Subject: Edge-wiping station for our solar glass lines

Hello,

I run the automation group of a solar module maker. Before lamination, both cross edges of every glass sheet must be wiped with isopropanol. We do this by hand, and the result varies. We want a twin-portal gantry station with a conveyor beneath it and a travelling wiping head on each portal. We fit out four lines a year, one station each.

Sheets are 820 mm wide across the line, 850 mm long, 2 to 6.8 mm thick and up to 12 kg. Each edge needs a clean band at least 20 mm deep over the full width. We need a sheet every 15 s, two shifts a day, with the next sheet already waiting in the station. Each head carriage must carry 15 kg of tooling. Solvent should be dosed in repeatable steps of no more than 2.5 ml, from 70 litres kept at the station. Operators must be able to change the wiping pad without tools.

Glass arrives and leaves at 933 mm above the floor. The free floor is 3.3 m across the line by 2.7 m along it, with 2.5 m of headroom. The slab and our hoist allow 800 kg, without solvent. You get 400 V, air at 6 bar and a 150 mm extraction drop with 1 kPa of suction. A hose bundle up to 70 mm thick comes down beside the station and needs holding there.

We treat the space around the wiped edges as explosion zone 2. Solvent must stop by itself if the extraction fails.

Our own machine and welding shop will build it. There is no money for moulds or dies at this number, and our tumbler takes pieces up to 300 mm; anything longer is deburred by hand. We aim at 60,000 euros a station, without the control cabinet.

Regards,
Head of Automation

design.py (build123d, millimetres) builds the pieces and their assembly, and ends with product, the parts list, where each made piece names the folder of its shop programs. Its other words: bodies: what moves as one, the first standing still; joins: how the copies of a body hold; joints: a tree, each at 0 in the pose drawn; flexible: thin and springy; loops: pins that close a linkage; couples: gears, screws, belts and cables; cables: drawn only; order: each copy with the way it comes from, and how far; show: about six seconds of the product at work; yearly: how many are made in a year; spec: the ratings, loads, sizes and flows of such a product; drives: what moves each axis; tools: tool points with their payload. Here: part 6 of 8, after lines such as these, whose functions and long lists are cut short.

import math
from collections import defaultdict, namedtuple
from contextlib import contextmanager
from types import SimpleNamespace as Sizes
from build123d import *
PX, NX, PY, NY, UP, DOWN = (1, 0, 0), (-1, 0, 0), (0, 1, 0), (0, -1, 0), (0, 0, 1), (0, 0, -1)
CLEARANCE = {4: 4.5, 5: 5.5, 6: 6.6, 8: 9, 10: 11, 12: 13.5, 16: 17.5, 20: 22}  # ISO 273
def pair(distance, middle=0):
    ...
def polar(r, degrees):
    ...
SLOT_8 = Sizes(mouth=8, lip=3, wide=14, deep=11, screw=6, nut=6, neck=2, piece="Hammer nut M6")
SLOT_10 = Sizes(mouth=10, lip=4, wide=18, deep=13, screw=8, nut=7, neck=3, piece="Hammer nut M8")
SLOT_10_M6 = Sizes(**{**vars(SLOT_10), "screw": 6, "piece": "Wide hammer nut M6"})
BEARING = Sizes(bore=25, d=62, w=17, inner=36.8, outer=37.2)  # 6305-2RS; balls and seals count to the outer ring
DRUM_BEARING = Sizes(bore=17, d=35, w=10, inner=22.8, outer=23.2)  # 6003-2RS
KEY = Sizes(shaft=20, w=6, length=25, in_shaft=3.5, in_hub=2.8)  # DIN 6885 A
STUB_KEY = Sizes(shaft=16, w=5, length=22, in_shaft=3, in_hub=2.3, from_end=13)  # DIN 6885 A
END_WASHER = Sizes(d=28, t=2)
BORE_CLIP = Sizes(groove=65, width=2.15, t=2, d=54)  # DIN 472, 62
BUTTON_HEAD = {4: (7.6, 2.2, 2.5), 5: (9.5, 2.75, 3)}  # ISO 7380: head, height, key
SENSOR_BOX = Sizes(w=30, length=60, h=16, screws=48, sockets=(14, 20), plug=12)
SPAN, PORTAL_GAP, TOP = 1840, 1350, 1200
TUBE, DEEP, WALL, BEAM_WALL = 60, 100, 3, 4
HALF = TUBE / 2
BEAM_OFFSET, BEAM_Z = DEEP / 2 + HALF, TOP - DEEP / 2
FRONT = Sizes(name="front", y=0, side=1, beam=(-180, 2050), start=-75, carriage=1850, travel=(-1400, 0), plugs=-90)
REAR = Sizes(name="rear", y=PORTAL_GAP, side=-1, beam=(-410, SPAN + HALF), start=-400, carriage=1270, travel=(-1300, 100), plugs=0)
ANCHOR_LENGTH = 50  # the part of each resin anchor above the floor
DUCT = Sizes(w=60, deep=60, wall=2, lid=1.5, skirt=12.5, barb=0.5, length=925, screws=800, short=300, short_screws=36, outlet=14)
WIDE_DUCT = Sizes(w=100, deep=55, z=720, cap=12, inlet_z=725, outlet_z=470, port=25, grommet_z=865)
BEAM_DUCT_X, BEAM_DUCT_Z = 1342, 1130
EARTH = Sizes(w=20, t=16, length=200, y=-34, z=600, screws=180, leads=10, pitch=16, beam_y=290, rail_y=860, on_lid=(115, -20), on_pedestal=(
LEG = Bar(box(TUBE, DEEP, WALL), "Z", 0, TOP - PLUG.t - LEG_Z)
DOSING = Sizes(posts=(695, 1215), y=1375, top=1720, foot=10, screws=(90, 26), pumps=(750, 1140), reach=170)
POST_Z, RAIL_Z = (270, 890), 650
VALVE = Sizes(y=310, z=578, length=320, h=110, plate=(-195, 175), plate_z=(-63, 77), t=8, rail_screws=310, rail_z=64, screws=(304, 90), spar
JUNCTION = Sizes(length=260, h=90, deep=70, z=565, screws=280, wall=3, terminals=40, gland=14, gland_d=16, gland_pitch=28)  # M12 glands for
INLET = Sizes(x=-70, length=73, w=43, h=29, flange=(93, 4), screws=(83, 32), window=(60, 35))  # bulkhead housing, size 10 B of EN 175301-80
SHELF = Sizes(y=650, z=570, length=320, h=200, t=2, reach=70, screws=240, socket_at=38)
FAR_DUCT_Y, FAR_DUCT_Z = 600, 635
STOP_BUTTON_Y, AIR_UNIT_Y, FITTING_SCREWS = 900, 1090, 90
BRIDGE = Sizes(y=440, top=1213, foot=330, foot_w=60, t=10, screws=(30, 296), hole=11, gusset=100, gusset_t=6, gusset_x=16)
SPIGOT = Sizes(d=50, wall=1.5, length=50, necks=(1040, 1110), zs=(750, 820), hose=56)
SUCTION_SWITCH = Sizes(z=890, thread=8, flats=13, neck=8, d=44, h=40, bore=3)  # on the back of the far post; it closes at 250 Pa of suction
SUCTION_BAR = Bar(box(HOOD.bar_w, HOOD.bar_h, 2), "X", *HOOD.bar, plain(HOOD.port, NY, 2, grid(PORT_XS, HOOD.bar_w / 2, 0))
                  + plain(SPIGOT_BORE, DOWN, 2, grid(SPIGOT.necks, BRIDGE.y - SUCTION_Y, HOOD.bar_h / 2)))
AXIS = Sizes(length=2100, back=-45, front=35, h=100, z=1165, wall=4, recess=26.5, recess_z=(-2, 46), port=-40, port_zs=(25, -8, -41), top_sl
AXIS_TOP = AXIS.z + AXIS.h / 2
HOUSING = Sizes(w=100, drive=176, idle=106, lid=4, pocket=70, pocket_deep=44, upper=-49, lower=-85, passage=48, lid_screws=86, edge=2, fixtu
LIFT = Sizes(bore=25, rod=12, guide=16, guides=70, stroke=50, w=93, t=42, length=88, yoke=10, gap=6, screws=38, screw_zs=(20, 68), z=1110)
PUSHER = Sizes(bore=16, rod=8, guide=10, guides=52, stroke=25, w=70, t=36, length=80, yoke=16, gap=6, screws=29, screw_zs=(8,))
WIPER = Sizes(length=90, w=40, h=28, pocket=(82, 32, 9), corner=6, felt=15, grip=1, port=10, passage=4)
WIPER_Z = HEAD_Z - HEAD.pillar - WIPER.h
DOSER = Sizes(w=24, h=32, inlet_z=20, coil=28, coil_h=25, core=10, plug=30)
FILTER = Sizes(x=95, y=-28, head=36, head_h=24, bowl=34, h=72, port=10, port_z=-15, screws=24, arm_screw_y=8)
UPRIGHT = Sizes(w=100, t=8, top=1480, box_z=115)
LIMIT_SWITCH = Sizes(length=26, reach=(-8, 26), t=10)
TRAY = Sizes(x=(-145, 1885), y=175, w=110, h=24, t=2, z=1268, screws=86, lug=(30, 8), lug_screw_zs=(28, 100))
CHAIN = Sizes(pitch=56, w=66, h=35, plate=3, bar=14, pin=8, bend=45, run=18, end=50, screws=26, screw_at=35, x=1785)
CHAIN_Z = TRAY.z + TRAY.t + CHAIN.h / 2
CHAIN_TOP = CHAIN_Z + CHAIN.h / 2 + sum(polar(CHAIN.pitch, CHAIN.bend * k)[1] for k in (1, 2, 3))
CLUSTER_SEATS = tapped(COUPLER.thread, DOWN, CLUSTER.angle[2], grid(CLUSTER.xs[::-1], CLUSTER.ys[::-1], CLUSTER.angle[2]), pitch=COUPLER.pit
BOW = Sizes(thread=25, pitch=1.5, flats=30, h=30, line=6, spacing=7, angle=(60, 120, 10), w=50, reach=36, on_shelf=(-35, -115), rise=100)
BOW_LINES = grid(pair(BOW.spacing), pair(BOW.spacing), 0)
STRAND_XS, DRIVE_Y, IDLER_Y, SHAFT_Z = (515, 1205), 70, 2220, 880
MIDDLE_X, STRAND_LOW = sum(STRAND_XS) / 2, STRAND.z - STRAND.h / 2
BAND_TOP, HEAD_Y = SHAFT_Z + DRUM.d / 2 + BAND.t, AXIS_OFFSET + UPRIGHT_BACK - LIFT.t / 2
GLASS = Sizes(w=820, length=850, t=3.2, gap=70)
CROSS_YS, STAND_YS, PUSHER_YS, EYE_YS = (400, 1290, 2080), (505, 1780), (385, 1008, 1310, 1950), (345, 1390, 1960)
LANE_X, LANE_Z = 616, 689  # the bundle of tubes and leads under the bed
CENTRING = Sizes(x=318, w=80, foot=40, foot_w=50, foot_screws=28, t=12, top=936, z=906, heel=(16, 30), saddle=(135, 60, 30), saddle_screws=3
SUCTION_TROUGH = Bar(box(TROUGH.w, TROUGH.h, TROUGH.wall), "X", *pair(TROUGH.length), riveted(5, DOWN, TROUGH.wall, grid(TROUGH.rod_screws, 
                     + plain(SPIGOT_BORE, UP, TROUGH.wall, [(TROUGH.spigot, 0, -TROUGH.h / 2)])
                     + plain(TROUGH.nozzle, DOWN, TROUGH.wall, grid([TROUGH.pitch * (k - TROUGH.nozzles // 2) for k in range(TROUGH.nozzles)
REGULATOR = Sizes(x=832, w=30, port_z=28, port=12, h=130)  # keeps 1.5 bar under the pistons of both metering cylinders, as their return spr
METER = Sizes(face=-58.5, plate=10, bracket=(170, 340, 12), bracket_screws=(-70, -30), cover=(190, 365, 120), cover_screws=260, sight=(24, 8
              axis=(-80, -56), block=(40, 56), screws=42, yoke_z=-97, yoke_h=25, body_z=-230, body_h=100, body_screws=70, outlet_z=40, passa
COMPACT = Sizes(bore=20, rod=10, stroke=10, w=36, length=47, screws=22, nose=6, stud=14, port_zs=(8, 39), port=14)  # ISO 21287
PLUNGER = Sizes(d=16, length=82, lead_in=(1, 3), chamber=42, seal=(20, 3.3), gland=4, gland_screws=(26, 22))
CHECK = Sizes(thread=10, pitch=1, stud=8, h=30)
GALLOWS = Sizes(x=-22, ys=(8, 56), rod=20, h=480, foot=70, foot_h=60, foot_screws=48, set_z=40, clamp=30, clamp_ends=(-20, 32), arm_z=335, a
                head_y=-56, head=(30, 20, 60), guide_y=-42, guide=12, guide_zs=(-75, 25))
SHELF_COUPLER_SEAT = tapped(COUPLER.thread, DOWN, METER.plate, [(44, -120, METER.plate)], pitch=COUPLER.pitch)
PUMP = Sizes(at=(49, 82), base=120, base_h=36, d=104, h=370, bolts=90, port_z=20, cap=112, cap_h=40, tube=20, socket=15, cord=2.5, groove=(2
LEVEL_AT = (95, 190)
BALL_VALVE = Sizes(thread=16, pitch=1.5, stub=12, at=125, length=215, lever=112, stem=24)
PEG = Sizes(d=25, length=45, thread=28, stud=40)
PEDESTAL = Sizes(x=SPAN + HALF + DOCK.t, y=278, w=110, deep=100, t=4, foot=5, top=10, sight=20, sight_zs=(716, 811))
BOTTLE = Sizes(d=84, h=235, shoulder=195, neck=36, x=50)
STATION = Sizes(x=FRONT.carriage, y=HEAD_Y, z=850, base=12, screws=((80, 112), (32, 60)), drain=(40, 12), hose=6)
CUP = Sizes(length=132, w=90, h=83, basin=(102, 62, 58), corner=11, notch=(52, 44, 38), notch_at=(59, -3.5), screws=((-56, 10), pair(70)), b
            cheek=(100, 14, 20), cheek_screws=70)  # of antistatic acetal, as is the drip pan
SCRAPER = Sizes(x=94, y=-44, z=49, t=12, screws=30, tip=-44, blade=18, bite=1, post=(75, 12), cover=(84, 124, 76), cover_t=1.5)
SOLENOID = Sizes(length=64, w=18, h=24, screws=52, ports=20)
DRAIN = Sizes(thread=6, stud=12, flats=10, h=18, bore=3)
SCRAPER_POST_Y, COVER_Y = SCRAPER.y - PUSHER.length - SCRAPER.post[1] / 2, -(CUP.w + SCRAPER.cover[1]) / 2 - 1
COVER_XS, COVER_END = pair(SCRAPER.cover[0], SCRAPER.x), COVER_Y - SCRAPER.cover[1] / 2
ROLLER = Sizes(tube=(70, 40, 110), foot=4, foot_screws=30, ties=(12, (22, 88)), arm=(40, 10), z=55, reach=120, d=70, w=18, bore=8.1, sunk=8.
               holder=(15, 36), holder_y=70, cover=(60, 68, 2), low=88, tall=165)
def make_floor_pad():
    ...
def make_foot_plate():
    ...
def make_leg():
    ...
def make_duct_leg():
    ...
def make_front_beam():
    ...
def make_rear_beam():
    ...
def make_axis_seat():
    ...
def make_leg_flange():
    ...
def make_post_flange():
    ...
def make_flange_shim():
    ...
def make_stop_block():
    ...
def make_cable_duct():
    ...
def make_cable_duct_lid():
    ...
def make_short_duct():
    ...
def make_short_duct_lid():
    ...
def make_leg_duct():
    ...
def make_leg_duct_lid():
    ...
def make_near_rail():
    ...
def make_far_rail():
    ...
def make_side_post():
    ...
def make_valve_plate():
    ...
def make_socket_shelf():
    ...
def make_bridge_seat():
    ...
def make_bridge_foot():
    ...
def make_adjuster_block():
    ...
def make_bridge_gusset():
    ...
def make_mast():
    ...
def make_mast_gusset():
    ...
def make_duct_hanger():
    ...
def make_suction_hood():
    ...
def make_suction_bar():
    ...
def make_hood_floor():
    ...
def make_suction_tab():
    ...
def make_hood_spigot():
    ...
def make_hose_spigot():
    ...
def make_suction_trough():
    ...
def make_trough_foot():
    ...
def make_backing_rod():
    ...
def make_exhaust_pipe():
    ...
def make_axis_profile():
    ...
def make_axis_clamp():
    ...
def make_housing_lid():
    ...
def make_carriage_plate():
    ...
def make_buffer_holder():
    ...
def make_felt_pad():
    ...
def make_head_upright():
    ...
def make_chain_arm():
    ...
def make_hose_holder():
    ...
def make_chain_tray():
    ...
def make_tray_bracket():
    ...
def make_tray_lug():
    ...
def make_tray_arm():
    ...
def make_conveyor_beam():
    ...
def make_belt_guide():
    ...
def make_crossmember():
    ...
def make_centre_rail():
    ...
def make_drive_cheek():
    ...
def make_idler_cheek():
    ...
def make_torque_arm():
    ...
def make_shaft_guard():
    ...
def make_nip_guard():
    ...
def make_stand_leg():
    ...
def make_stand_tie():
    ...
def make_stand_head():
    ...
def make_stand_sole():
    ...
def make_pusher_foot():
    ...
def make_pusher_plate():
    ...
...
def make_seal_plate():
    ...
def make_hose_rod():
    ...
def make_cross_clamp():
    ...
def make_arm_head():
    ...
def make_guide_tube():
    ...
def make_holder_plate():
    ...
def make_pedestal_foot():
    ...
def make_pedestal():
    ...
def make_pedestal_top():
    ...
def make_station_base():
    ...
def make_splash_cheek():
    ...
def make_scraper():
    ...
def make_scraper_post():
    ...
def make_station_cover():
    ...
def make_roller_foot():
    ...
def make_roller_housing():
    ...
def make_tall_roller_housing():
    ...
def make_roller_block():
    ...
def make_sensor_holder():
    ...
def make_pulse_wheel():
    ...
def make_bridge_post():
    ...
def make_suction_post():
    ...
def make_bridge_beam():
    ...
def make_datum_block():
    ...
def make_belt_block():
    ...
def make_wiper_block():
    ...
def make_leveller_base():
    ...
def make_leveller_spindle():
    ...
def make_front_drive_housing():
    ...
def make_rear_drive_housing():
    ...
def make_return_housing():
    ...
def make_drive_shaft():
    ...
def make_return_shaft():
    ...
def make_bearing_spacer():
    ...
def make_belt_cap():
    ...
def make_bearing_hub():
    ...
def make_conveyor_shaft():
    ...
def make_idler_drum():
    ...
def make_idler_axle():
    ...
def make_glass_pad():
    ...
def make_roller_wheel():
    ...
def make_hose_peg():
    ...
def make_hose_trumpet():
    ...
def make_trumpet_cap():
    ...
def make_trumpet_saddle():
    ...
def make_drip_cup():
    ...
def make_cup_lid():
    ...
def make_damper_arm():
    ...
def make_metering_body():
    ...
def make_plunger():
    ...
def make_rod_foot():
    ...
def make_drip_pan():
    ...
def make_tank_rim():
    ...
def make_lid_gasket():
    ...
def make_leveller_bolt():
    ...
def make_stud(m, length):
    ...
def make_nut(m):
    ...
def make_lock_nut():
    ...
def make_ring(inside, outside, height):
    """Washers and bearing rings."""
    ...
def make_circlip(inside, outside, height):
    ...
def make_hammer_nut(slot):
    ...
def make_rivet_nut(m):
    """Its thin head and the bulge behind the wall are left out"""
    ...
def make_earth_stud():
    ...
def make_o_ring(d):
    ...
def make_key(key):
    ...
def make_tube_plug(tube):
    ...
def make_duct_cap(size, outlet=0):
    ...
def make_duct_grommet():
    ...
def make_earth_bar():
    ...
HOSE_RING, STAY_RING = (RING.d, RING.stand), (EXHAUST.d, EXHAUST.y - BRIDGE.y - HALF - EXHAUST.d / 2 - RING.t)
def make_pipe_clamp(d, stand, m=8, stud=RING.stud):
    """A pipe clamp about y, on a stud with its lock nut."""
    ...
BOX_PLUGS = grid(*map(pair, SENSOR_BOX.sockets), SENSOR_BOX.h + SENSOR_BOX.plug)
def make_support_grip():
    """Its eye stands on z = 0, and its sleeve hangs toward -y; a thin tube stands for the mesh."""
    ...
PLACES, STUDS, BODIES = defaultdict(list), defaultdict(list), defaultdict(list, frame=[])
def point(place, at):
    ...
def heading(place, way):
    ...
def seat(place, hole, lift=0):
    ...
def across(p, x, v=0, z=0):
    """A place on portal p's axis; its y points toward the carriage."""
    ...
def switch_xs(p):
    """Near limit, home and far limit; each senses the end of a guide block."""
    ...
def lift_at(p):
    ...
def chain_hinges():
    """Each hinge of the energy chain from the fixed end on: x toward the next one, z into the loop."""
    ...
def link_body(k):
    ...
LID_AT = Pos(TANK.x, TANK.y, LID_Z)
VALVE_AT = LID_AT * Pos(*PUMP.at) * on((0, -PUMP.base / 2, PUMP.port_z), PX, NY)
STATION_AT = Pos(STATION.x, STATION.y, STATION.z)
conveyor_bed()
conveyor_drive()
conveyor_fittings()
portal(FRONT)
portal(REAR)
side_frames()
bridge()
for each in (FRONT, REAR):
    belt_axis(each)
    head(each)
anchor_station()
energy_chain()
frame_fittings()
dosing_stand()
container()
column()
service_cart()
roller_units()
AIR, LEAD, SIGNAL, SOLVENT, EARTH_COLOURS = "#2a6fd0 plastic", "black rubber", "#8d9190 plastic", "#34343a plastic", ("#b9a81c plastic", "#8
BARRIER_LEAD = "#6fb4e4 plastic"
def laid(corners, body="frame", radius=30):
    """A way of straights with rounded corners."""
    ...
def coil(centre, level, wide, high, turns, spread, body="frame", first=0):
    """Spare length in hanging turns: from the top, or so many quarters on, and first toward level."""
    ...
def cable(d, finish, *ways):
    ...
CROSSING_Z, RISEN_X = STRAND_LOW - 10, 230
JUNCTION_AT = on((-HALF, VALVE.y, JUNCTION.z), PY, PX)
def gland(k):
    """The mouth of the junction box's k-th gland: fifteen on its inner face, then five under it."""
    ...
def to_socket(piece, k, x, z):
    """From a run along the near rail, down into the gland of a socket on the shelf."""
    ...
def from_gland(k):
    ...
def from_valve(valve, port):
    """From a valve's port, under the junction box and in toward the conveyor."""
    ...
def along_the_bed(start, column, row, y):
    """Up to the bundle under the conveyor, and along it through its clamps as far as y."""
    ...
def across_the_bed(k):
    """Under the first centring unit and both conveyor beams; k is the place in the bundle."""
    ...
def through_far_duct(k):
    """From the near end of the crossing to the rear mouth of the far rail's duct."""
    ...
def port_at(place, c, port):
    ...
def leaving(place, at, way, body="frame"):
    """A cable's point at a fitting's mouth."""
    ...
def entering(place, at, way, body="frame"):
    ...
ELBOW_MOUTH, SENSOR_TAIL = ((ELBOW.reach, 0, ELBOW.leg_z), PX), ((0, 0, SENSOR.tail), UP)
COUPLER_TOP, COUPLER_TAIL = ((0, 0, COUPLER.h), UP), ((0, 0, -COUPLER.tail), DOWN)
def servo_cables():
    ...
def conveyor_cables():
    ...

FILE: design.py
def earth_leads():
    ends = [(Vector(x, EARTH.beam_y, STRAND_LOW - 9.6), Vector(DOWN)) for x in STRAND_XS] + [(gland(8), Vector(PX))]
    ends += [(point(place, (0, 0, EARTH.t)), heading(place, UP)) for place in STUDS["bar"]]
    for k, (end, out) in enumerate(ends):
        bar, x, z = Vector(HALF + EARTH.t, EARTH.y, EARTH.z + EARTH.pitch * (k - (EARTH.leads - 1) / 2)), 95 + 8 * k, LANE_Z + 10
        last = [(x, EARTH.beam_y, z), (x, end.Y, z), (end.X, end.Y, z) if out.Z else (x, end.Y, end.Z)]
        if end.X > RISEN_X:
            last = [(end.X, end.Y, z) if out.Z else (STRAND_XS[0], end.Y, end.Z)]
        if end.X == STRAND_XS[1]:  # behind the front suction hose
            last = [(STRAND_XS[0], end.Y, z), (MIDDLE_X, end.Y + SPIGOT.hose, z), (end.X, end.Y + SPIGOT.hose, z), *last]
        cable(7, EARTH_COLOURS[k % 3 == 1], [("frame", bar, (1, 0, -0.3)), ("frame", (390 + 3 * k, 100, 365 + 6 * k), (1, 0.3, 0))],
              coil((545 + 7 * (k % 2), 180 + 7 * (k % 2), 610), (-1, 1, 0), 78 + 5 * k, 92 + 4 * k, 2.25, 40, first=3), laid([(430, EARTH.beam_y - 45, z), (430, EARTH.beam_y, z), *last, end]))
    for p, stud in zip((FRONT, REAR), STUDS["strap"]):  # to a lug under a screw of the drive housing's lid
        lug = across(p, p.start - (HOUSING.w + HOUSING.lid_screws) / 2, HOUSING.lid_screws / 2, AXIS_TOP + BUTTON_HEAD[4][1]).position
        cable(4, EARTH_COLOURS[0], [("frame", point(stud, (0, 0, EARTH.t)), (0, p.side, 0.5)), ("frame", lug, (0, p.side, -0.4))])


def through_beam_duct(y, z):
    """Under the front beam, into the far mouth of its duct, out of the cap, and in a loose bight back to the axis."""
    x, middle, low = BEAM_DUCT_X + DUCT.length / 2 + 2.7, (DEEP - DUCT.deep) / 2, TOP - DEEP - 15
    duct_way = laid([(x + 60, y, z), (x, y, low), (x, middle, low), (x, middle, BEAM_DUCT_Z), (BEAM_DUCT_X - DUCT.length / 2 - 30, middle, BEAM_DUCT_Z)], radius=15)
    return duct_way + [("frame", (640, 70, 1015), (-1, 0.2, 0))]


def sensor_cables():
    for n, p in enumerate((FRONT, REAR)):
        for k, x in enumerate(switch_xs(p)):
            start, end = across(p, x, AXIS.low_slot + LIMIT_SWITCH.reach[0], AXIS.z - (AXIS.h + LIMIT_SWITCH.t) / 2).position, gland(9 + 3 * n + k)
            y, down = p.y + p.side * (135 - 6 * k), 80 + 6 * k
            first, last = [start, (x, y, start.Z)], [(down, y, start.Z), (down, y, end.Z), (down, end.Y, end.Z), end]
            if p is FRONT and x > SPAN:
                cable(4, SIGNAL, laid([*first, (x - 50, y, start.Z)], radius=20), through_beam_duct(y, start.Z), laid([(400, y, start.Z), *last], radius=20))
            else:
                cable(4, SIGNAL, laid(first + last, radius=20))
    level, x = point(LID_AT, (*LEVEL_AT, 18)), HALF + SHELF.reach + 10
    cable(4, BARRIER_LEAD, laid([level, (level.X, level.Y + 10, 695), (x, level.Y + 10, 695), (x, level.Y, 560), *to_socket("Level socket", 0, x, 560)], radius=20))
    for k, (start, end) in enumerate(((from_gland(3), Vector(SPAN + TUBE, STOP_BUTTON_Y, RAIL_Z - 34)), (from_gland(15), Vector(SPAN + TUBE, AIR_UNIT_Y + 20, RAIL_Z - 25)))):
        *way, (x, y, z) = through_far_duct(3 + k)
        cable(6, SIGNAL, laid([*start, *way, (x, y, z), *[(x, end.Y, z)] * (end.Y != y), (end.X, end.Y, z), end]))
    end = PLACES["Suction switch"][0].position + Vector((SUCTION_SWITCH.neck + SUCTION_SWITCH.h) / 2, 0, -SUCTION_SWITCH.d / 2)
    y, z = BRIDGE.y - TUBE, end.Z - 50
    cable(4, SIGNAL, laid([*from_gland(19), *across_the_bed(-2), (SPAN - TUBE, y, z), (end.X, y, z), (end.X, end.Y, z), end]))
    under = VALVE.z - VALVE.h / 2
    for end in (gland(16), gland(17)):  # 24 V to the valve terminal, and the bus back from it
        cable(7, LEAD, laid([(-60, end.Y, under), (-60, end.Y, end.Z - 32), (end.X, end.Y, end.Z - 32), end]))
    cable(7, LEAD, laid([(-75, 445, under), (-75, 445, 485), (70, 470, 485), (70, 470, 550), (105, 520, 550), *to_socket("Bus socket", 0, 105, 550)]))
    for x in pair(24, INLET.x):  # from the inlet's contacts to the terminals
        cable(9, LEAD, laid([point(JUNCTION_AT, (x, 0, z)) for z in (JUNCTION.deep, JUNCTION.terminals)]))


def to_front_head(k):
    """Over the far rail, up behind the far leg and through the energy chain; k is the place in the bundle."""
    x, y, z, hinges = SPAN + HALF + 6, TRAY.y + 12 * k - 18, RAIL_Z + HALF + 12 + 8 * k, chain_hinges()
    rise = [(x, 165, z), (x, 44 - 8 * k, z), (x, 44 - 8 * k, TOP + 30), (TRAY.x[1] + 40, y, CHAIN_Z), (CHAIN.x + CHAIN.end, y, CHAIN_Z)]
    links = [(link_body(n), point(place, (CHAIN.pitch / 2, 0, 0)) + Vector(0, y - TRAY.y, 0), heading(place, PX)) for n, place in enumerate(hinges[:-1]) if n >= CHAIN.run - 1]
    return rise, links, Vector(CHAIN.x + CHAIN.end, y, hinges[-1].position.Z)


def beside_head(p, k, y, z):
    return point(lift_at(p), (110 + 9 * k, y, z))


def down_the_head(p, k, *corners):
    """To the lift's two ports, to the sensor box and to the solvent filter."""
    slide, n = f"{p.name} traverse", p is REAR
    if k < 2:
        end = port_at(lift_at(p), LIFT, 1 - k)
        return laid([*corners, beside_head(p, k, 0, end.Z - LIFT.z), end], slide)
    if k == 2:
        y = (LIFT.t + SENSOR_BOX.h) / 2 + UPRIGHT.t
        return laid([*corners, beside_head(p, k, y, UPRIGHT.box_z), point(lift_at(p), (SENSOR_BOX.w / 2, y, UPRIGHT.box_z))], slide)
    bight = leaving(lift_at(p), (170, FILTER.y + 10, -35), DOWN, f"{p.name} lift")
    return laid([*corners, beside_head(p, k, 10, 100)], slide) + bight + entering(PLACES["Solvent filter"][n], (FILTER.head / 2 + FILTER.port, 0, FILTER.port_z), PX, f"{p.name} lift")


def off_the_chain(k, start):
    top, y = start.Z - LIFT.z, start.Y - HEAD_Y
    return down_the_head(FRONT, k, start, beside_head(FRONT, k, y, top), beside_head(FRONT, k, 0, top - 40))


def head_leads():
    """From each sensor box to the two sensors, the dosing valve and the lift's reed switches; and from the filter to the valve."""
    for n, p in enumerate((FRONT, REAR)):
        slide, lift, box_at, at = f"{p.name} traverse", f"{p.name} lift", PLACES["Sensor box"][n], lift_at(p)
        ends = [entering(at, (LIFT.w / 2, LIFT.t / 4, LIFT.length / 2), PX, slide), entering(PLACES["Dosing coil"][n], (0, DOSER.plug, DOSER.coil_h / 2), PY, lift),
                *(entering(place, *SENSOR_TAIL, lift) for place in PLACES["Head sensor"][2 * n:2 * n + 2])]
        bights = [[((62, 55, 62), (1, -1, -1))], [((45, 82, 115), (1, 0, -0.6)), ((95, 50, 30), DOWN)],
                  [((-45, 82, 105), NX), ((-130, 62, 50), DOWN)], [((-50, 82, 130), NX), ((-160, 55, 55), DOWN)]]  # slack for the lift's stroke
        for plug, bight, end in zip(BOX_PLUGS, bights, ends):
            cable(4, LEAD, leaving(box_at, plug, UP, slide), *(leaving(at, *spot, slide) for spot in bight), end)
        cable(6, SOLVENT, leaving(PLACES["Solvent filter"][n], (-FILTER.head / 2 - FILTER.port, 0, FILTER.port_z), NX, lift), entering(PLACES["Solvent elbow"][n], *ELBOW_MOUTH, lift))


def station_lines():
    box_at, valve, elbows, at = PLACES["Sensor box"][2], PLACES["Station valve"][0], PLACES["Air elbow"], lambda *xyz: point(STATION_AT, xyz)
    near, far = (entering(place, *SENSOR_TAIL) for place in PLACES["Drop sensor"])
    way = lambda *points: [step for xyz, along in points for step in leaving(STATION_AT, xyz, along)]
    cable(4, LEAD, leaving(box_at, BOX_PLUGS[0], UP), way(((-112, 10, 0), DOWN), ((-100, -20, -72), (0.5, -1, 0)), ((CUP.barrier[0] - 5, -90, 10), (0.2, -0.2, 1))), near)
    cable(4, LEAD, leaving(box_at, BOX_PLUGS[1], UP), way(((-112, 35, 58), PY), ((CUP.barrier[0] - 25, 90, 47), PX)), far)
    for k, end in enumerate((at(SCRAPER.x, SCRAPER_POST_Y - SCRAPER.post[1] / 2, SCRAPER.z), point(valve, (-16, -SOLENOID.w / 2, SOLENOID.h / 2)))):  # reed switches, solenoid
        start, y = point(box_at, BOX_PLUGS[2 + k]), at(0, COVER_END - 12 - 6 * k, 0).Y
        x, z, turn = start.X - 22 - 6 * k, STATION.z - 14, at(0, -75 - 6 * k, 0).Y
        end += Vector(0, SCRAPER.post[1] * (1 - k), 0)
        cable(4, SIGNAL, laid([start, (x, start.Y, start.Z), (x, turn, z), (end.X, turn, z), (end.X, y, z), (end.X, y, end.Z), end], radius=18))
    cable(4, AIR, leaving(elbows[0], *ELBOW_MOUTH), way(((35, -95, 124), NY)), entering(elbows[2], *ELBOW_MOUTH))
    cable(4, AIR, leaving(elbows[1], *ELBOW_MOUTH), way(((150, -98, 120), PX), ((172, -119, 124), NY), ((150, -140, 128), NX)), entering(elbows[3], *ELBOW_MOUTH))
    cable(STATION.hose, SOLVENT, leaving(PLACES["Drain fitting"][0], (0, 0, DRAIN.h), UP), entering(PLACES["Waste bottle"][0], (STATION.hose / 2 + 1.5 - BOTTLE.neck / 2, 0, BOTTLE.h), UP))
    end, run = point(box_at, (0, -SENSOR_BOX.length / 2, SENSOR_BOX.h / 2)), across_the_bed(-1)
    cable(6, SIGNAL, laid([*from_gland(18), *run, (end.X - 60, end.Y, CROSSING_Z), (end.X, end.Y, CROSSING_Z), end]))
    unit, end, x = Vector(SPAN + TUBE + 16, AIR_UNIT_Y - 38, RAIL_Z - 14), point(valve, (16, -SOLENOID.w / 2, SOLENOID.h / 2)), PEDESTAL.x + PEDESTAL.deep + 30
    y = at(0, COVER_END - 20, 0).Y
    cable(6, AIR, laid([unit, (unit.X, unit.Y - 40, unit.Z), (x, STOP_BUTTON_Y + 50, unit.Z), (x, y + 60, unit.Z), (x, y, end.Z), (end.X, y, end.Z), end]))


def roller_leads():
    """Each rises between post and housing, and lies in a loose curl on the floor."""
    low = 2.5
    curls = ([((-604, 700, 98), (-0.5, 1, 0)), ((-625, 815, 10), (-1, -0.2, -0.3)), ((-642, 760, low), (0.3, -1, 0)), ((-630, 706, low), (-0.5, -1, 0))],
             [((-492, 632, 80), (-1, 0.7, -1)), ((-470, 612, low), (1, -1, 0)), ((-410, 520, low), (0.3, -1, 0)), ((-428, 462, low), (-1, 0.2, 0)), ((-436, 505, 8), (0.6, 1, 0))],
             [((-545, 385, 75), (1, -0.3, -1)), ((-505, 345, low), (0.5, -1, 0))])
    for post, sensor, plug, curl in zip(PLACES["Roller post"], PLACES["Pulse sensor"], PLACES["Lead plug"], curls):
        cable(4, SOLVENT, leaving(sensor, *SENSOR_TAIL), leaving(post, (0, ROLLER.tube[1] / 2 + 5, ROLLER.z + 17), UP), [("frame", *spot) for spot in curl], leaving(plug, (0, 0, 0), UP))


def in_gland(n, k, z):
    """Where the k-th line lies in the gland on the rear head, or in that on the pump's shelf."""
    return PLACES["Hose gland"][n].position + Vector(BOW_LINES[k]) + Vector(0, 0, z)


def to_rear_head(k, finish, below, *ways):
    """Four lines, wrapped into one bundle, stand between the glands in a bow 1100 long, which leans out over the axis. It carries itself, and reaches from buffer to buffer.
    Below the head's couplings their spare length is a hank, tied to the upright, that takes no pull."""
    slide, y, low = "rear traverse", in_gland(0, 0, 0).Y - 12 + 10 * k, -BOW.angle[2]
    crown = in_gland(1, k, BOW.rise)
    bow = [("frame", in_gland(1, k, z), UP) for z in (low, BOW.h)] + [("frame", (crown.X, in_gland(0, k, 0).Y, crown.Z), NY)] + [(slide, in_gland(0, k, z), DOWN) for z in (BOW.h, low)]
    coupling = seat(PLACES["Coupling bracket"][0], CLUSTER_SEATS[k])
    round_the_holder = [(slide, in_gland(0, k, -40 - 4 * k) + Vector(-60, -20, 0), (-1, -1, -0.3))]
    cable(6, finish, *ways, bow, round_the_holder, entering(coupling, *COUPLER_TOP, slide))
    cable(6, below, leaving(coupling, *COUPLER_TAIL, slide), [(slide, (REAR.carriage + 75, y - 62, 1315), (1, 0.6, 0))], coil((REAR.carriage + 15, y, 1400), NX, 130, 125, 2.5, 12, slide, 3),
          down_the_head(REAR, k, beside_head(REAR, k, 45, 200)))


def ram_port(ram, port):
    return point(ram, (0, -COMPACT.w / 2 - COMPACT.port, COMPACT.port_zs[port]))


def head_cables():
    for port in (0, 1):
        start, (rise, links, out), crossing = from_valve(5, port), to_front_head(port), across_the_bed(port)
        cable(6, AIR, laid([*start, (start[-1].X, crossing[0][1], start[-1].Z), *crossing, (crossing[-1][0], *rise[0][1:]), *rise]), links, off_the_chain(port, out))
        to_rear_head(port, SOLVENT, AIR, up_the_rear_leg(from_valve(6, port), port, in_gland(1, port, -50)))
    rise, links, out = to_front_head(2)
    x, (_, y, z) = SPAN - HALF - 12, rise[0]
    cable(6, LEAD, laid([*from_gland(4), *across_the_bed(2), (1700, 250, 565), (1765, 150, 560)]), coil((1765, 65, 470), NY, 88, 88, 4.75, -16),
          laid([(x, y - 55, 590), (x, y - 55, z), (x, y, z), *rise]), links, off_the_chain(2, out))
    to_rear_head(2, LEAD, LEAD, up_the_rear_leg(from_gland(7), 2, in_gland(1, 2, -50)))
    for k, ram in enumerate(PLACES["Metering cylinder"]):  # each one's pilot tube, and the lead of its reed switch
        for n, (finish, start, end) in enumerate(((SOLVENT, from_valve(4, k), ram_port(ram, 1)), (SIGNAL, from_gland(5 + k), point(ram, (0, -COMPACT.w / 2, COMPACT.length / 2))))):
            knee = Vector(end.X, DOSING.y + 60, end.Z)
            cable(4, finish, up_the_rear_leg(start, 3 + 2 * n + k, knee + Vector(72 - 8 * n, 0, 0), knee, end))


def up_the_rear_leg(start, k, end, *further):
    """Round the glass's way: up the near rear leg, along the beam's back and up to the dosing frame."""
    x, y, z = 90 + 8 * k, PORTAL_GAP + 80 + 8 * k, BEAM_Z - 6 * k
    way = along_the_bed(start, k - 3, -1, y)
    return laid([*way, (x, y, way[-1][2]), (x, y - 110, z), (end.X, y - 110, z), (end.X, end.Y, z + 20), end, *further])


def supply_hoses():
    first, second = (point(place, (0, 0, CHECK.h)) for place in PLACES["Inlet check valve"])
    outlet, low = point(VALVE_AT, (0, 0, BALL_VALVE.length)), BEAM_Z + 20
    cable(6, SOLVENT, laid([outlet, outlet + Vector(0, -20, 0), (-80, outlet.Y - 10, 720), (55, outlet.Y, 720), (55, 1180, 660), (75, 1420, 700), (75, 1420, low), (first.X, first.Y, low), first]))
    cable(6, SOLVENT, laid([first, (first.X, first.Y, low), (second.X, second.Y, low), second]))  # from a tee under the first unit
    tails = []
    for shelf, check, tube, (reach, rise) in zip(PLACES["Pump shelf"], PLACES["Outlet check valve"], PLACES["Guide tube"], ((270, 430), (370, 400))):
        at, coupling, start = lambda *xyz: point(shelf, xyz), seat(shelf, SHELF_COUPLER_SEAT[0]), point(check, (0, 0, CHECK.h))
        back, z = METER.cover[0] / 2 + 12, start.Z - DOSING.top
        cable(6, SOLVENT, laid([start, at(METER.axis[0], back, z), at(10, back, z), at(10, back, 0)], radius=20), leaving(shelf, (10, reach, 240), UP), leaving(shelf, (10, -40, rise), NY),
              [spot for z in GALLOWS.guide_zs[::-1] for spot in leaving(tube, (0, 0, z), DOWN)], entering(coupling, *COUPLER_TOP))
        tails.append(point(coupling, COUPLER_TAIL[0]))
    end = in_gland(1, 3, -30)
    to_rear_head(3, SOLVENT, SOLVENT, laid([tails[0], (tails[0].X, tails[0].Y, end.Z - 70), end - Vector(0, 0, 70), end], radius=36))
    rise, links, out = to_front_head(3)
    x, z = SPAN - HALF - DUCT.deep + 14, FAR_DUCT_Z + 15
    far_side = [(1735, 1320, BEAM_Z + 30), (1735, 1320, z), (x, 1150, z), (x, 100, z), (x, 100, rise[0][2]), (x, *rise[0][1:])]
    cable(6, SOLVENT, laid([tails[1], (tails[1].X, tails[1].Y, BEAM_Z + 30), *far_side, *rise]), links, off_the_chain(3, out))
    unit, way = Vector(SPAN + TUBE, AIR_UNIT_Y - 38, RAIL_Z), through_far_duct(5)
    (x, _, z), feed = way[-1], Vector(-50, VALVE.y - 50, VALVE.z - VALVE.h / 2)
    cable(10, AIR, laid([feed, (feed.X, feed.Y, 430), (150, way[0][1], 430), *way, (x, unit.Y - 60, z), (unit.X, unit.Y - 60, z), (unit.X, unit.Y - 60, unit.Z), unit], radius=35))
    unit, x, z = unit + Vector(0, 0, 14), SPAN + HALF + 6, RAIL_Z + 85
    regulator, port = PLACES["Air regulator"][0], REGULATOR.w / 2 + REGULATOR.port
    cable(8, AIR, laid([unit, (unit.X, unit.Y - 45, unit.Z), (x, unit.Y - 45, z), (x, 1430, z), (x, 1430, BEAM_Z), (1300, 1430, BEAM_Z), (1120, 1322, BEAM_Z), (1120, 1322, 1400)]),
          coil((975, 1318, 1535), NX, 112, 112, 7.25, 34, first=3), leaving(regulator, (0, -62, -10), UP), entering(regulator, (0, -port, REGULATOR.port_z), NY))
    for k, ram in enumerate(PLACES["Metering cylinder"]):  # from a tee on the regulator's outlet
        start, end, y = point(regulator, (0, port, REGULATOR.port_z)), ram_port(ram, 0), DOSING.y + 45
        cable(4, AIR, laid([start, (start.X, y, start.Z), (start.X, y, end.Z), (end.X, y, end.Z), end], radius=18))
    start, pump = from_valve(7, 0), point(LID_AT, (PUMP.at[0] + PUMP.d / 2, PUMP.at[1], 80))
    cable(6, AIR, laid([*start, (150, pump.Y, 560), (60, pump.Y, pump.Z), pump]))

def suction_hoses():
    """Antistatic, pushed over their spigots; the worm-drive clips are left out"""
    mouth = lambda place: point(place, (0, 0, -SPIGOT.length))
    for trough, post in zip(map(mouth, PLACES["Trough spigot"]), map(mouth, PLACES["Bridge spigot"])):
        z, y = RAIL_Z + 10, min(trough.Y + 130, post.Y + 260)
        cable(SPIGOT.hose, SIGNAL, laid([trough, (trough.X, trough.Y, z), (1400, y, z), post - Vector(170, 0, 0), post], radius=3 * SPIGOT.hose))
    for upper, lower in zip(PLACES["Bridge spigot"][2:], PLACES["Hose spigot"]):
        cable(SPIGOT.hose, SIGNAL, laid([mouth(upper), lower.position]))


servo_cables()
conveyor_cables()
earth_leads()
sensor_cables()
head_cables()
head_leads()
station_lines()
roller_leads()
supply_hoses()
suction_hoses()

# ======================================================================== One cycle of work

FAR_EDGE, NEAR_EDGE = 22, 49  # of the glass, in quarters of a link that the chain's bend rolls on


def wipe(links):
    """Both carriages, and the chain's hinges, once its bend has rolled on by so many links."""
    bent = lambda k, first: CHAIN.bend * max(0, min(1, k + 1 - first, first + 4 - k))
    angles = [bent(k, links) for k in range(CHAIN.run + 2)]
    reach = lambda: sum((Vector(polar(CHAIN.pitch, sum(angles[:k + 1]))) for k in range(CHAIN.run + 3)), Vector())
    rise = reach().Y - (CHAIN_TOP - CHAIN_Z - CHAIN.h / 2)
    angles[math.ceil(links) + 3] += math.degrees(math.asin(rise / (CHAIN.pitch * (CHAIN.run - math.ceil(links)))))  # the upper run dips as the bend rides over a corner
    hinges = {link_body(CHAIN.run + k): round(angle - bent(k, 0), 2) for k, angle in enumerate(angles)}
    front = round(-reach().X - CHAIN.run * CHAIN.pitch, 2)
    return {"front traverse": front, "rear traverse": min(0, round(front + FRONT.carriage - REAR.carriage, 2)), **hinges}


def traverse(quarters, seconds):
    return [{"move": wipe(k / 4), "seconds": seconds, "steady": True} for k in quarters]


def pushers(value):
    return {f"pusher {k + 1}": value for k in range(len(PUSHER_YS))}


def metering(value):
    return {"front metering": value, "rear metering": value}


def stop(k, value):
    return {f"stop {k}": value, f"far stop {k}": value}


LANDING = WIPER_Z + WIPER.pocket[2] - WIPER.felt - BAND_TOP - GLASS.t
CLAMPING = MIDDLE_X - GLASS.w / 2 - PLACES["Glass pad"][0].position.X - CENTRING.pad / 2

# A stop moves only when no glass is over it: the second holds the next sheet until the first is up again. An eye before each slows the belts to 50 mm/s.
SHOW = [
    {"move": {"ball valve": 90, **stop(1, PUSHER.stroke)}, "seconds": 0.4},
    {"move": {"front lift": LIFT.stroke, **metering(COMPACT.stroke)}, "seconds": 0.3},
    {"move": {"scraper": PUSHER.stroke}, "seconds": 0.25},
    {"move": {"front lift": 0, "scraper": 0, **metering(0)}, "seconds": 0.3},
    {"move": {"conveyor": 240}, "seconds": 0.8},
    {"move": {**pushers(CLAMPING), **stop(2, PUSHER.stroke)}, "seconds": 0.3},
    {"move": stop(1, 0), "seconds": 0.3},
    *traverse(range(1, FAR_EDGE + 1), 0.03),
    {"move": {"front lift": LANDING, "rear lift": LANDING}, "seconds": 0.4},
    *traverse(range(FAR_EDGE + 1, NEAR_EDGE + 1), 0.05),
    {"move": {"front lift": 0, "rear lift": 0}, "seconds": 0.4},
    *traverse(reversed(range(NEAR_EDGE)), 0.03),
    {"move": {**pushers(0), "rear traverse": REAR.travel[1]}, "seconds": 0.3},
    {"move": {"conveyor": 480}, "seconds": 0.8},
]

if __name__ == "__main__":
    assembly = Compound(children=[
        *[place * piece for piece in [make_floor_pad()] for place in PLACES["Floor pad"]],  # Floor pad
        *[place * piece for piece in [make_leveller_base()] for place in PLACES["Leveller base"]],  # Leveller base
        *[place * piece for piece in [make_leveller_spindle()] for place in PLACES["Leveller spindle"]],  # Leveller spindle
        *[place * piece for piece in [make_foot_plate()] for place in PLACES["Foot plate"]],  # Foot plate
        *[place * piece for piece in [make_leg()] for place in PLACES["Leg"]],  # Leg
        *[place * piece for piece in [make_duct_leg()] for place in PLACES["Duct leg"]],  # Duct leg
        *[place * piece for piece in [make_front_beam()] for place in PLACES["Front beam"]],  # Front beam
        *[place * piece for piece in [make_rear_beam()] for place in PLACES["Rear beam"]],  # Rear beam
        *[place * piece for piece in [make_axis_seat()] for place in PLACES["Axis seat"]],  # Axis seat
        *[place * piece for piece in [make_leg_flange()] for place in PLACES["Leg flange"]],  # Leg flange
        *[place * piece for piece in [make_post_flange()] for place in PLACES["Post flange"]],  # Post flange
        *[place * piece for piece in [make_flange_shim()] for place in PLACES["Flange shim"]],  # Flange shim
        *[place * piece for piece in [make_stop_block()] for place in PLACES["Stop block"]],  # Stop block
        *[place * piece for piece in [make_cable_duct()] for place in PLACES["Cable duct"]],  # Cable duct
        *[place * piece for piece in [make_cable_duct_lid()] for place in PLACES["Cable duct lid"]],  # Cable duct lid
        *[place * piece for piece in [make_short_duct()] for place in PLACES["Short duct"]],  # Short duct
        *[place * piece for piece in [make_short_duct_lid()] for place in PLACES["Short duct lid"]],  # Short duct lid
        *[place * piece for piece in [make_leg_duct()] for place in PLACES["Leg duct"]],  # Leg duct
        *[place * piece for piece in [make_leg_duct_lid()] for place in PLACES["Leg duct lid"]],  # Leg duct lid
        *[place * piece for piece in [make_near_rail()] for place in PLACES["Near rail"]],  # Near rail
        *[place * piece for piece in [make_far_rail()] for place in PLACES["Far rail"]],  # Far rail
        *[place * piece for piece in [make_side_post()] for place in PLACES["Side post"]],  # Side post
        *[place * piece for piece in [make_valve_plate()] for place in PLACES["Valve plate"]],  # Valve plate
        *[place * piece for piece in [make_socket_shelf()] for place in PLACES["Socket shelf"]],  # Socket shelf
        *[place * piece for piece in [make_bridge_seat()] for place in PLACES["Bridge seat"]],  # Bridge seat
        *[place * piece for piece in [make_bridge_foot()] for place in PLACES["Bridge foot"]],  # Bridge foot
        *[place * piece for piece in [make_adjuster_block()] for place in PLACES["Adjuster block"]],  # Adjuster block
        *[place * piece for piece in [make_bridge_post()] for place in PLACES["Bridge post"]],  # Bridge post
        *[place * piece for piece in [make_suction_post()] for place in PLACES["Suction post"]],  # Suction post
        *[place * piece for piece in [make_bridge_beam()] for place in PLACES["Bridge beam"]],  # Bridge beam
        *[place * piece for piece in [make_bridge_gusset()] for place in PLACES["Bridge gusset"]],  # Bridge gusset
        *[place * piece for piece in [make_mast()] for place in PLACES["Mast"]],  # Mast
        *[place * piece for piece in [make_mast_gusset()] for place in PLACES["Mast gusset"]],  # Mast gusset
        *[place * piece for piece in [make_duct_hanger()] for place in PLACES["Duct hanger"]],  # Duct hanger
        *[place * piece for piece in [make_suction_hood()] for place in PLACES["Suction hood"]],  # Suction hood
        *[place * piece for piece in [make_suction_bar()] for place in PLACES["Suction bar"]],  # Suction bar
        *[place * piece for piece in [make_hood_floor()] for place in PLACES["Hood floor"]],  # Hood floor
        *[place * piece for piece in [make_suction_tab()] for place in PLACES["Suction tab"]],  # Suction tab
        *[place * piece for piece in [make_hood_spigot()] for place in PLACES["Hood spigot"]],  # Hood spigot
        *[place * piece for piece in [make_hose_spigot()] for place in PLACES["Hose spigot"]],  # Hose spigot
        *[place * piece for piece in [make_hose_spigot()] for place in PLACES["Trough spigot"]],  # Trough spigot
        *[place * piece for piece in [make_hose_spigot()] for place in PLACES["Bridge spigot"]],  # Bridge spigot
        *[place * piece for piece in [make_suction_trough()] for place in PLACES["Suction trough"]],  # Suction trough
        *[place * piece for piece in [make_trough_foot()] for place in PLACES["Trough foot"]],  # Trough foot
        *[place * piece for piece in [make_backing_rod()] for place in PLACES["Backing rod"]],  # Backing rod
        *[place * piece for piece in [make_exhaust_pipe()] for place in PLACES["Exhaust pipe"]],  # Exhaust pipe
        *[place * piece for piece in [make_damper_arm()] for place in PLACES["Damper arm"]],  # Damper arm
        *[place * piece for piece in [make_axis_profile()] for place in PLACES["Axis profile"]],  # Axis profile
        *[place * piece for piece in [make_axis_clamp()] for place in PLACES["Axis clamp"]],  # Axis clamp
        *[place * piece for piece in [make_front_drive_housing()] for place in PLACES["Front drive housing"]],  # Front drive housing
        *[place * piece for piece in [make_rear_drive_housing()] for place in PLACES["Rear drive housing"]],  # Rear drive housing
        *[place * piece for piece in [make_return_housing()] for place in PLACES["Return housing"]],  # Return housing
        *[place * piece for piece in [make_housing_lid()] for place in PLACES["Housing lid"]],  # Housing lid
        *[place * piece for piece in [make_belt_cap()] for place in PLACES["Belt cap"]],  # Belt cap
        *[place * piece for piece in [make_bearing_spacer()] for place in PLACES["Bearing spacer"]],  # Bearing spacer
        *[place * piece for piece in [make_drive_shaft()] for place in PLACES["Drive shaft"]],  # Drive shaft
        *[place * piece for piece in [make_return_shaft()] for place in PLACES["Return shaft"]],  # Return shaft
        *[place * piece for piece in [make_carriage_plate()] for place in PLACES["Carriage plate"]],  # Carriage plate
        *[place * piece for piece in [make_buffer_holder()] for place in PLACES["Buffer holder"]],  # Buffer holder
        *[place * piece for piece in [make_belt_block()] for place in PLACES["Belt block"]],  # Belt block
        *[place * piece for piece in [make_head_bar()] for place in PLACES["Head bar"]],  # Head bar
        *[place * piece for piece in [make_head_pillar()] for place in PLACES["Head pillar"]],  # Head pillar
        *[place * piece for piece in [make_probe_rod()] for place in PLACES["Probe rod"]],  # Probe rod
        *[place * piece for piece in [make_probe_block()] for place in PLACES["Probe block"]],  # Probe block
        *[place * piece for piece in [make_filter_arm()] for place in PLACES["Filter arm"]],  # Filter arm
        *[place * piece for piece in [make_wiper_block()] for place in PLACES["Wiper block"]],  # Wiper block
        *[place * piece for piece in [make_felt_pad()] for place in PLACES["Felt pad"]],  # Felt pad
        *[place * piece for piece in [make_head_upright()] for place in PLACES["Head upright"]],  # Head upright
        *[place * piece for piece in [make_chain_arm()] for place in PLACES["Chain arm"]],  # Chain arm
        *[place * piece for piece in [make_hose_holder()] for place in PLACES["Hose holder"]],  # Hose holder
        *[place * piece for piece in [make_coupling_bracket()] for place in PLACES["Coupling bracket"]],  # Coupling bracket
        *[place * piece for piece in [make_chain_tray()] for place in PLACES["Chain tray"]],  # Chain tray
        *[place * piece for piece in [make_tray_bracket()] for place in PLACES["Tray bracket"]],  # Tray bracket
        *[place * piece for piece in [make_tray_lug()] for place in PLACES["Tray lug"]],  # Tray lug
        *[place * piece for piece in [make_tray_arm()] for place in PLACES["Tray arm"]],  # Tray arm
        *[place * piece for piece in [make_conveyor_beam()] for place in PLACES["Conveyor beam"]],  # Conveyor beam
        *[place * piece for piece in [make_belt_guide()] for place in PLACES["Belt guide"]],  # Belt guide
        *[place * piece for piece in [make_first_guide()] for place in PLACES["First guide"]],  # First guide
        *[place * piece for piece in [make_middle_guide()] for place in PLACES["Middle guide"]],  # Middle guide
        *[place * piece for piece in [make_last_guide()] for place in PLACES["Last guide"]],  # Last guide
        *[place * piece for piece in [make_guide_link()] for place in PLACES["Guide link"]],  # Guide link
        *[place * piece for piece in [make_link_cheek()] for place in PLACES["Link cheek"]],  # Link cheek
        *[place * piece for piece in [make_crossmember()] for place in PLACES["Crossmember"]],  # Crossmember
        *[place * piece for piece in [make_centre_rail()] for place in PLACES["Centre rail"]],  # Centre rail
        *[place * piece for piece in [make_drive_cheek()] for place in PLACES["Drive cheek"]],  # Drive cheek
        *[place * piece for piece in [make_idler_cheek()] for place in PLACES["Idler cheek"]],  # Idler cheek
        *[place * piece for piece in [make_bearing_hub()] for place in PLACES["Bearing hub"]],  # Bearing hub
        *[place * piece for piece in [make_conveyor_shaft()] for place in PLACES["Conveyor shaft"]],  # Conveyor shaft
        *[place * piece for piece in [make_idler_drum()] for place in PLACES["Idler drum"]],  # Idler drum
        *[place * piece for piece in [make_idler_axle()] for place in PLACES["Idler axle"]],  # Idler axle
        *[place * piece for piece in [make_torque_arm()] for place in PLACES["Torque arm"]],  # Torque arm
        *[place * piece for piece in [make_shaft_guard()] for place in PLACES["Shaft guard"]],  # Shaft guard
        *[place * piece for piece in [make_nip_guard()] for place in PLACES["Nip guard"]],  # Nip guard
        *[place * piece for piece in [make_stand_leg()] for place in PLACES["Stand leg"]],  # Stand leg
        *[place * piece for piece in [make_stand_tie()] for place in PLACES["Stand tie"]],  # Stand tie
        *[place * piece for piece in [make_stand_head()] for place in PLACES["Stand head"]],  # Stand head
        *[place * piece for piece in [make_stand_flange()] for place in PLACES["Stand flange"]],  # Stand flange
        *[place * piece for piece in [make_stand_sole()] for place in PLACES["Stand sole"]],  # Stand sole
        *[place * piece for piece in [make_pusher_foot()] for place in PLACES["Pusher foot"]],  # Pusher foot
        *[place * piece for piece in [make_pusher_heel()] for place in PLACES["Pusher heel"]],  # Pusher heel
        *[place * piece for piece in [make_pusher_saddle()] for place in PLACES["Pusher saddle"]],  # Pusher saddle
        *[place * piece for piece in [make_pusher_plate()] for place in PLACES["Pusher plate"]],  # Pusher plate
        *[place * piece for piece in [make_glass_pad()] for place in PLACES["Glass pad"]],  # Glass pad
        *[place * piece for piece in [make_datum_bracket()] for place in PLACES["Datum bracket"]],  # Datum bracket
        *[place * piece for piece in [make_datum_block()] for place in PLACES["Datum block"]],  # Datum block
        *[place * piece for piece in [make_dosing_seat()] for place in PLACES["Dosing seat"]],  # Dosing seat
        *[place * piece for piece in [make_dosing_foot()] for place in PLACES["Dosing foot"]],  # Dosing foot
        *[place * piece for piece in [make_dosing_post()] for place in PLACES["Dosing post"]],  # Dosing post
        *[place * piece for piece in [make_dosing_beam()] for place in PLACES["Dosing beam"]],  # Dosing beam
        *[place * piece for piece in [make_pump_shelf()] for place in PLACES["Pump shelf"]],  # Pump shelf
        *[place * piece for piece in [make_pump_cover()] for place in PLACES["Pump cover"]],  # Pump cover
        *[place * piece for piece in [make_pump_bracket()] for place in PLACES["Pump bracket"]],  # Pump bracket
        *[place * piece for piece in [make_metering_yoke()] for place in PLACES["Metering yoke"]],  # Metering yoke
        *[place * piece for piece in [make_metering_body()] for place in PLACES["Metering body"]],  # Metering body
        *[place * piece for piece in [make_seal_plate()] for place in PLACES["Seal plate"]],  # Seal plate
        *[place * piece for piece in [make_plunger()] for place in PLACES["Plunger"]],  # Plunger
        *[place * piece for piece in [make_rod_foot()] for place in PLACES["Rod foot"]],  # Rod foot
        *[place * piece for piece in [make_hose_rod()] for place in PLACES["Hose rod"]],  # Hose rod
        *[place * piece for piece in [make_cross_clamp()] for place in PLACES["Cross clamp"]],  # Cross clamp
        *[place * piece for piece in [make_hose_arm()] for place in PLACES["Hose arm"]],  # Hose arm
        *[place * piece for piece in [make_arm_head()] for place in PLACES["Arm head"]],  # Arm head
        *[place * piece for piece in [make_guide_tube()] for place in PLACES["Guide tube"]],  # Guide tube
        *[place * piece for piece in [make_tank_wall()] for place in PLACES["Tank wall"]],  # Tank wall
        *[place * piece for piece in [make_tank_floor()] for place in PLACES["Tank floor"]],  # Tank floor
        *[place * piece for piece in [make_tank_rim()] for place in PLACES["Tank rim"]],  # Tank rim
        *[place * piece for piece in [make_tank_bar()] for place in PLACES["Tank bar"]],  # Tank bar
        *[place * piece for piece in [make_tank_lid()] for place in PLACES["Tank lid"]],  # Tank lid
        *[place * piece for piece in [make_lid_gasket()] for place in PLACES["Lid gasket"]],  # Lid gasket
        *[place * piece for piece in [make_suction_tube()] for place in PLACES["Suction tube"]],  # Suction tube
        *[place * piece for piece in [make_column_base()] for place in PLACES["Column base"]],  # Column base
        *[place * piece for piece in [make_column()] for place in PLACES["Column"]],  # Column
        *[place * piece for piece in [make_column_gusset()] for place in PLACES["Column gusset"]],  # Column gusset
        *[place * piece for piece in [make_column_cap()] for place in PLACES["Column cap"]],  # Column cap
        *[place * piece for piece in [make_column_pad()] for place in PLACES["Column pad"]],  # Column pad
        *[place * piece for piece in [make_holder_block()] for place in PLACES["Holder block"]],  # Holder block
        *[place * piece for piece in [make_column_rail()] for place in PLACES["Column rail"]],  # Column rail
        *[place * piece for piece in [make_holder_plate()] for place in PLACES["Holder plate"]],  # Holder plate
        *[place * piece for piece in [make_trumpet_saddle()] for place in PLACES["Trumpet saddle"]],  # Trumpet saddle
        *[place * piece for piece in [make_trumpet_cap()] for place in PLACES["Trumpet cap"]],  # Trumpet cap
        *[place * piece for piece in [make_hose_trumpet()] for place in PLACES["Hose trumpet"]],  # Hose trumpet
        *[place * piece for piece in [make_hose_peg()] for place in PLACES["Hose peg"]],  # Hose peg
        *[place * piece for piece in [make_cart_deck()] for place in PLACES["Cart deck"]],  # Cart deck
        *[place * piece for piece in [make_cart_post()] for place in PLACES["Cart post"]],  # Cart post
        *[place * piece for piece in [make_cart_arm()] for place in PLACES["Cart arm"]],  # Cart arm
        *[place * piece for piece in [make_cart_riser()] for place in PLACES["Cart riser"]],  # Cart riser
        *[place * piece for piece in [make_pedestal_foot()] for place in PLACES["Pedestal foot"]],  # Pedestal foot
        *[place * piece for piece in [make_pedestal()] for place in PLACES["Pedestal"]],  # Pedestal
        *[place * piece for piece in [make_pedestal_top()] for place in PLACES["Pedestal top"]],  # Pedestal top
        *[place * piece for piece in [make_dock_bar()] for place in PLACES["Dock bar"]],  # Dock bar
        *[place * piece for piece in [make_station_base()] for place in PLACES["Station base"]],  # Station base
        *[place * piece for piece in [make_drip_cup()] for place in PLACES["Drip cup"]],  # Drip cup
        *[place * piece for piece in [make_cup_lid()] for place in PLACES["Cup lid"]],  # Cup lid
        *[place * piece for piece in [make_splash_cheek()] for place in PLACES["Splash cheek"]],  # Splash cheek
        *[place * piece for piece in [make_scraper()] for place in PLACES["Scraper"]],  # Scraper
        *[place * piece for piece in [make_scraper_post()] for place in PLACES["Scraper post"]],  # Scraper post
        *[place * piece for piece in [make_station_cover()] for place in PLACES["Station cover"]],  # Station cover
        *[place * piece for piece in [make_drip_pan()] for place in PLACES["Drip pan"]],  # Drip pan
        *[place * piece for piece in [make_roller_post()] for place in PLACES["Roller post"]],  # Roller post
        *[place * piece for piece in [make_roller_foot()] for place in PLACES["Roller foot"]],  # Roller foot
        *[place * piece for piece in [make_roller_arm()] for place in PLACES["Roller arm"]],  # Roller arm
        *[place * piece for piece in [make_roller_housing()] for place in PLACES["Roller housing"]],  # Roller housing
        *[place * piece for piece in [make_tall_roller_housing()] for place in PLACES["Tall roller housing"]],  # Tall roller housing
        *[place * piece for piece in [make_roller_block()] for place in PLACES["Roller block"]],  # Roller block
        *[place * piece for piece in [make_sensor_holder()] for place in PLACES["Sensor holder"]],  # Sensor holder
        *[place * piece for piece in [make_pulse_wheel()] for place in PLACES["Pulse wheel"]],  # Pulse wheel
        *[place * piece for piece in [make_roller_wheel()] for place in PLACES["Roller wheel"]],  # Roller wheel
        *[place * piece for piece in [make_stud(12, ANCHOR_LENGTH)] for place in PLACES["Anchor stud"]],  # Anchor stud
        *[place * piece for piece in [make_stud(12, PEG.stud)] for place in PLACES["Peg stud"]],  # Peg stud
        *[place * piece for piece in [make_support_grip()] for place in PLACES["Support grip"]],  # Support grip
        *[place * piece for piece in [make_leveller_bolt()] for place in PLACES["Leveller bolt"]],  # Leveller bolt
        *[place * piece for piece in [make_ring(21, 37, 3)] for place in PLACES["Washer M20"]],  # Washer M20
        *[place * piece for piece in [make_ring(10.5, 20, 2)] for place in PLACES["Washer M10"]],  # Washer M10
        *[place * piece for piece in [make_ring(8.4, 16, 1.6)] for place in PLACES["Washer M8"]],  # Washer M8
        *[place * piece for piece in [make_ring(8.4, 24, 2)] for place in PLACES["Wide washer M8"]],  # Wide washer M8
        *[place * piece for piece in [make_ring(6.4, 12, 1.6)] for place in PLACES["Washer M6"]],  # Washer M6
        *[place * piece for piece in [make_ring(6.4, 17, 3)] for place in PLACES["Heavy washer M6"]],  # Heavy washer M6
        *[place * piece for piece in [make_lock_nut()] for place in PLACES["Lock nut M6"]],  # Lock nut M6
        *[place * piece for piece in [make_o_ring(PUMP.tube)] for place in PLACES["O ring"]],  # O ring
        *[place * piece for piece in [make_o_ring(PLUNGER.d)] for place in PLACES["Plunger seal"]],  # Plunger seal
        *[place * piece for piece in [make_ring(8.4, *ROLLER.sleeve)] for place in PLACES["Roller sleeve"]],  # Roller sleeve
        *[place * piece for piece in [make_earth_stud()] for place in PLACES["Earth stud"]],  # Earth stud
        *[place * piece for piece in [make_rivet_nut(5)] for place in PLACES["Rivet nut M5"]],  # Rivet nut M5
        *[place * piece for piece in [make_rivet_nut(6)] for place in PLACES["Rivet nut M6"]],  # Rivet nut M6
        *[place * piece for piece in [make_rivet_nut(8)] for place in PLACES["Rivet nut M8"]],  # Rivet nut M8
        *[place * piece for piece in [make_nut(12)] for place in PLACES["Nut M12"]],  # Nut M12
        *[place * piece for piece in [make_nut(16)] for place in PLACES["Nut M16"]],  # Nut M16
        *[place * piece for piece in [make_ring(BEARING.bore, BEARING.inner, BEARING.w)] for place in PLACES["Bearing inner ring"]],  # Bearing inner ring
        *[place * piece for piece in [make_ring(BEARING.outer, BEARING.d, BEARING.w)] for place in PLACES["Bearing outer ring"]],  # Bearing outer ring
        *[place * piece for piece in [make_ring(DRUM_BEARING.bore, DRUM_BEARING.inner, DRUM_BEARING.w)] for place in PLACES["Drum bearing inner ring"]],  # Drum bearing inner ring
        *[place * piece for piece in [make_ring(DRUM_BEARING.outer, DRUM_BEARING.d, DRUM_BEARING.w)] for place in PLACES["Drum bearing outer ring"]],  # Drum bearing outer ring
        *[place * piece for piece in [make_hammer_nut(SLOT_8)] for place in PLACES["Hammer nut M6"]],  # Hammer nut M6
        *[place * piece for piece in [make_hammer_nut(SLOT_10)] for place in PLACES["Hammer nut M8"]],  # Hammer nut M8
        *[place * piece for piece in [make_hammer_nut(SLOT_10_M6)] for place in PLACES["Wide hammer nut M6"]],  # Wide hammer nut M6
        *[place * piece for piece in [make_key(KEY)] for place in PLACES["Key"]],  # Key
        *[place * piece for piece in [make_key(STUB_KEY)] for place in PLACES["Stub key"]],  # Stub key
        *[place * piece for piece in [make_ring(CLEARANCE[5], END_WASHER.d, END_WASHER.t)] for place in PLACES["End washer"]],  # End washer
        *[place * piece for piece in [make_circlip(BORE_CLIP.d, BORE_CLIP.groove, BORE_CLIP.t)] for place in PLACES["Bore circlip"]],  # Bore circlip
        *[place * piece for piece in [make_tube_plug(LEG.section)] for place in PLACES["Tube plug"]],  # Tube plug
        *[place * piece for piece in [make_tube_plug(SUCTION_BAR.section)] for place in PLACES["Bar plug"]],  # Bar plug
        *[place * piece for piece in [make_tube_plug(SUCTION_TROUGH.section)] for place in PLACES["Trough plug"]],  # Trough plug
        *[place * piece for piece in [make_duct_cap(WIDE_DUCT)] for place in PLACES["Duct cap"]],  # Duct cap
        *[place * piece for piece in [make_duct_cap(DUCT, DUCT.outlet)] for place in PLACES["Narrow duct cap"]],  # Narrow duct cap
        *[place * piece for piece in [make_duct_grommet()] for place in PLACES["Duct grommet"]],  # Duct grommet
        *[place * piece for piece in [make_earth_bar()] for place in PLACES["Earth bar"]],  # Earth bar
        *[place * piece for piece in [make_pipe_clamp(*HOSE_RING)] for place in PLACES["Hose clamp"]],  # Hose clamp
        *[place * piece for piece in [make_pipe_clamp(*HOSE_RING, 6, 9)] for place in PLACES["Bundle clamp"]],  # Bundle clamp
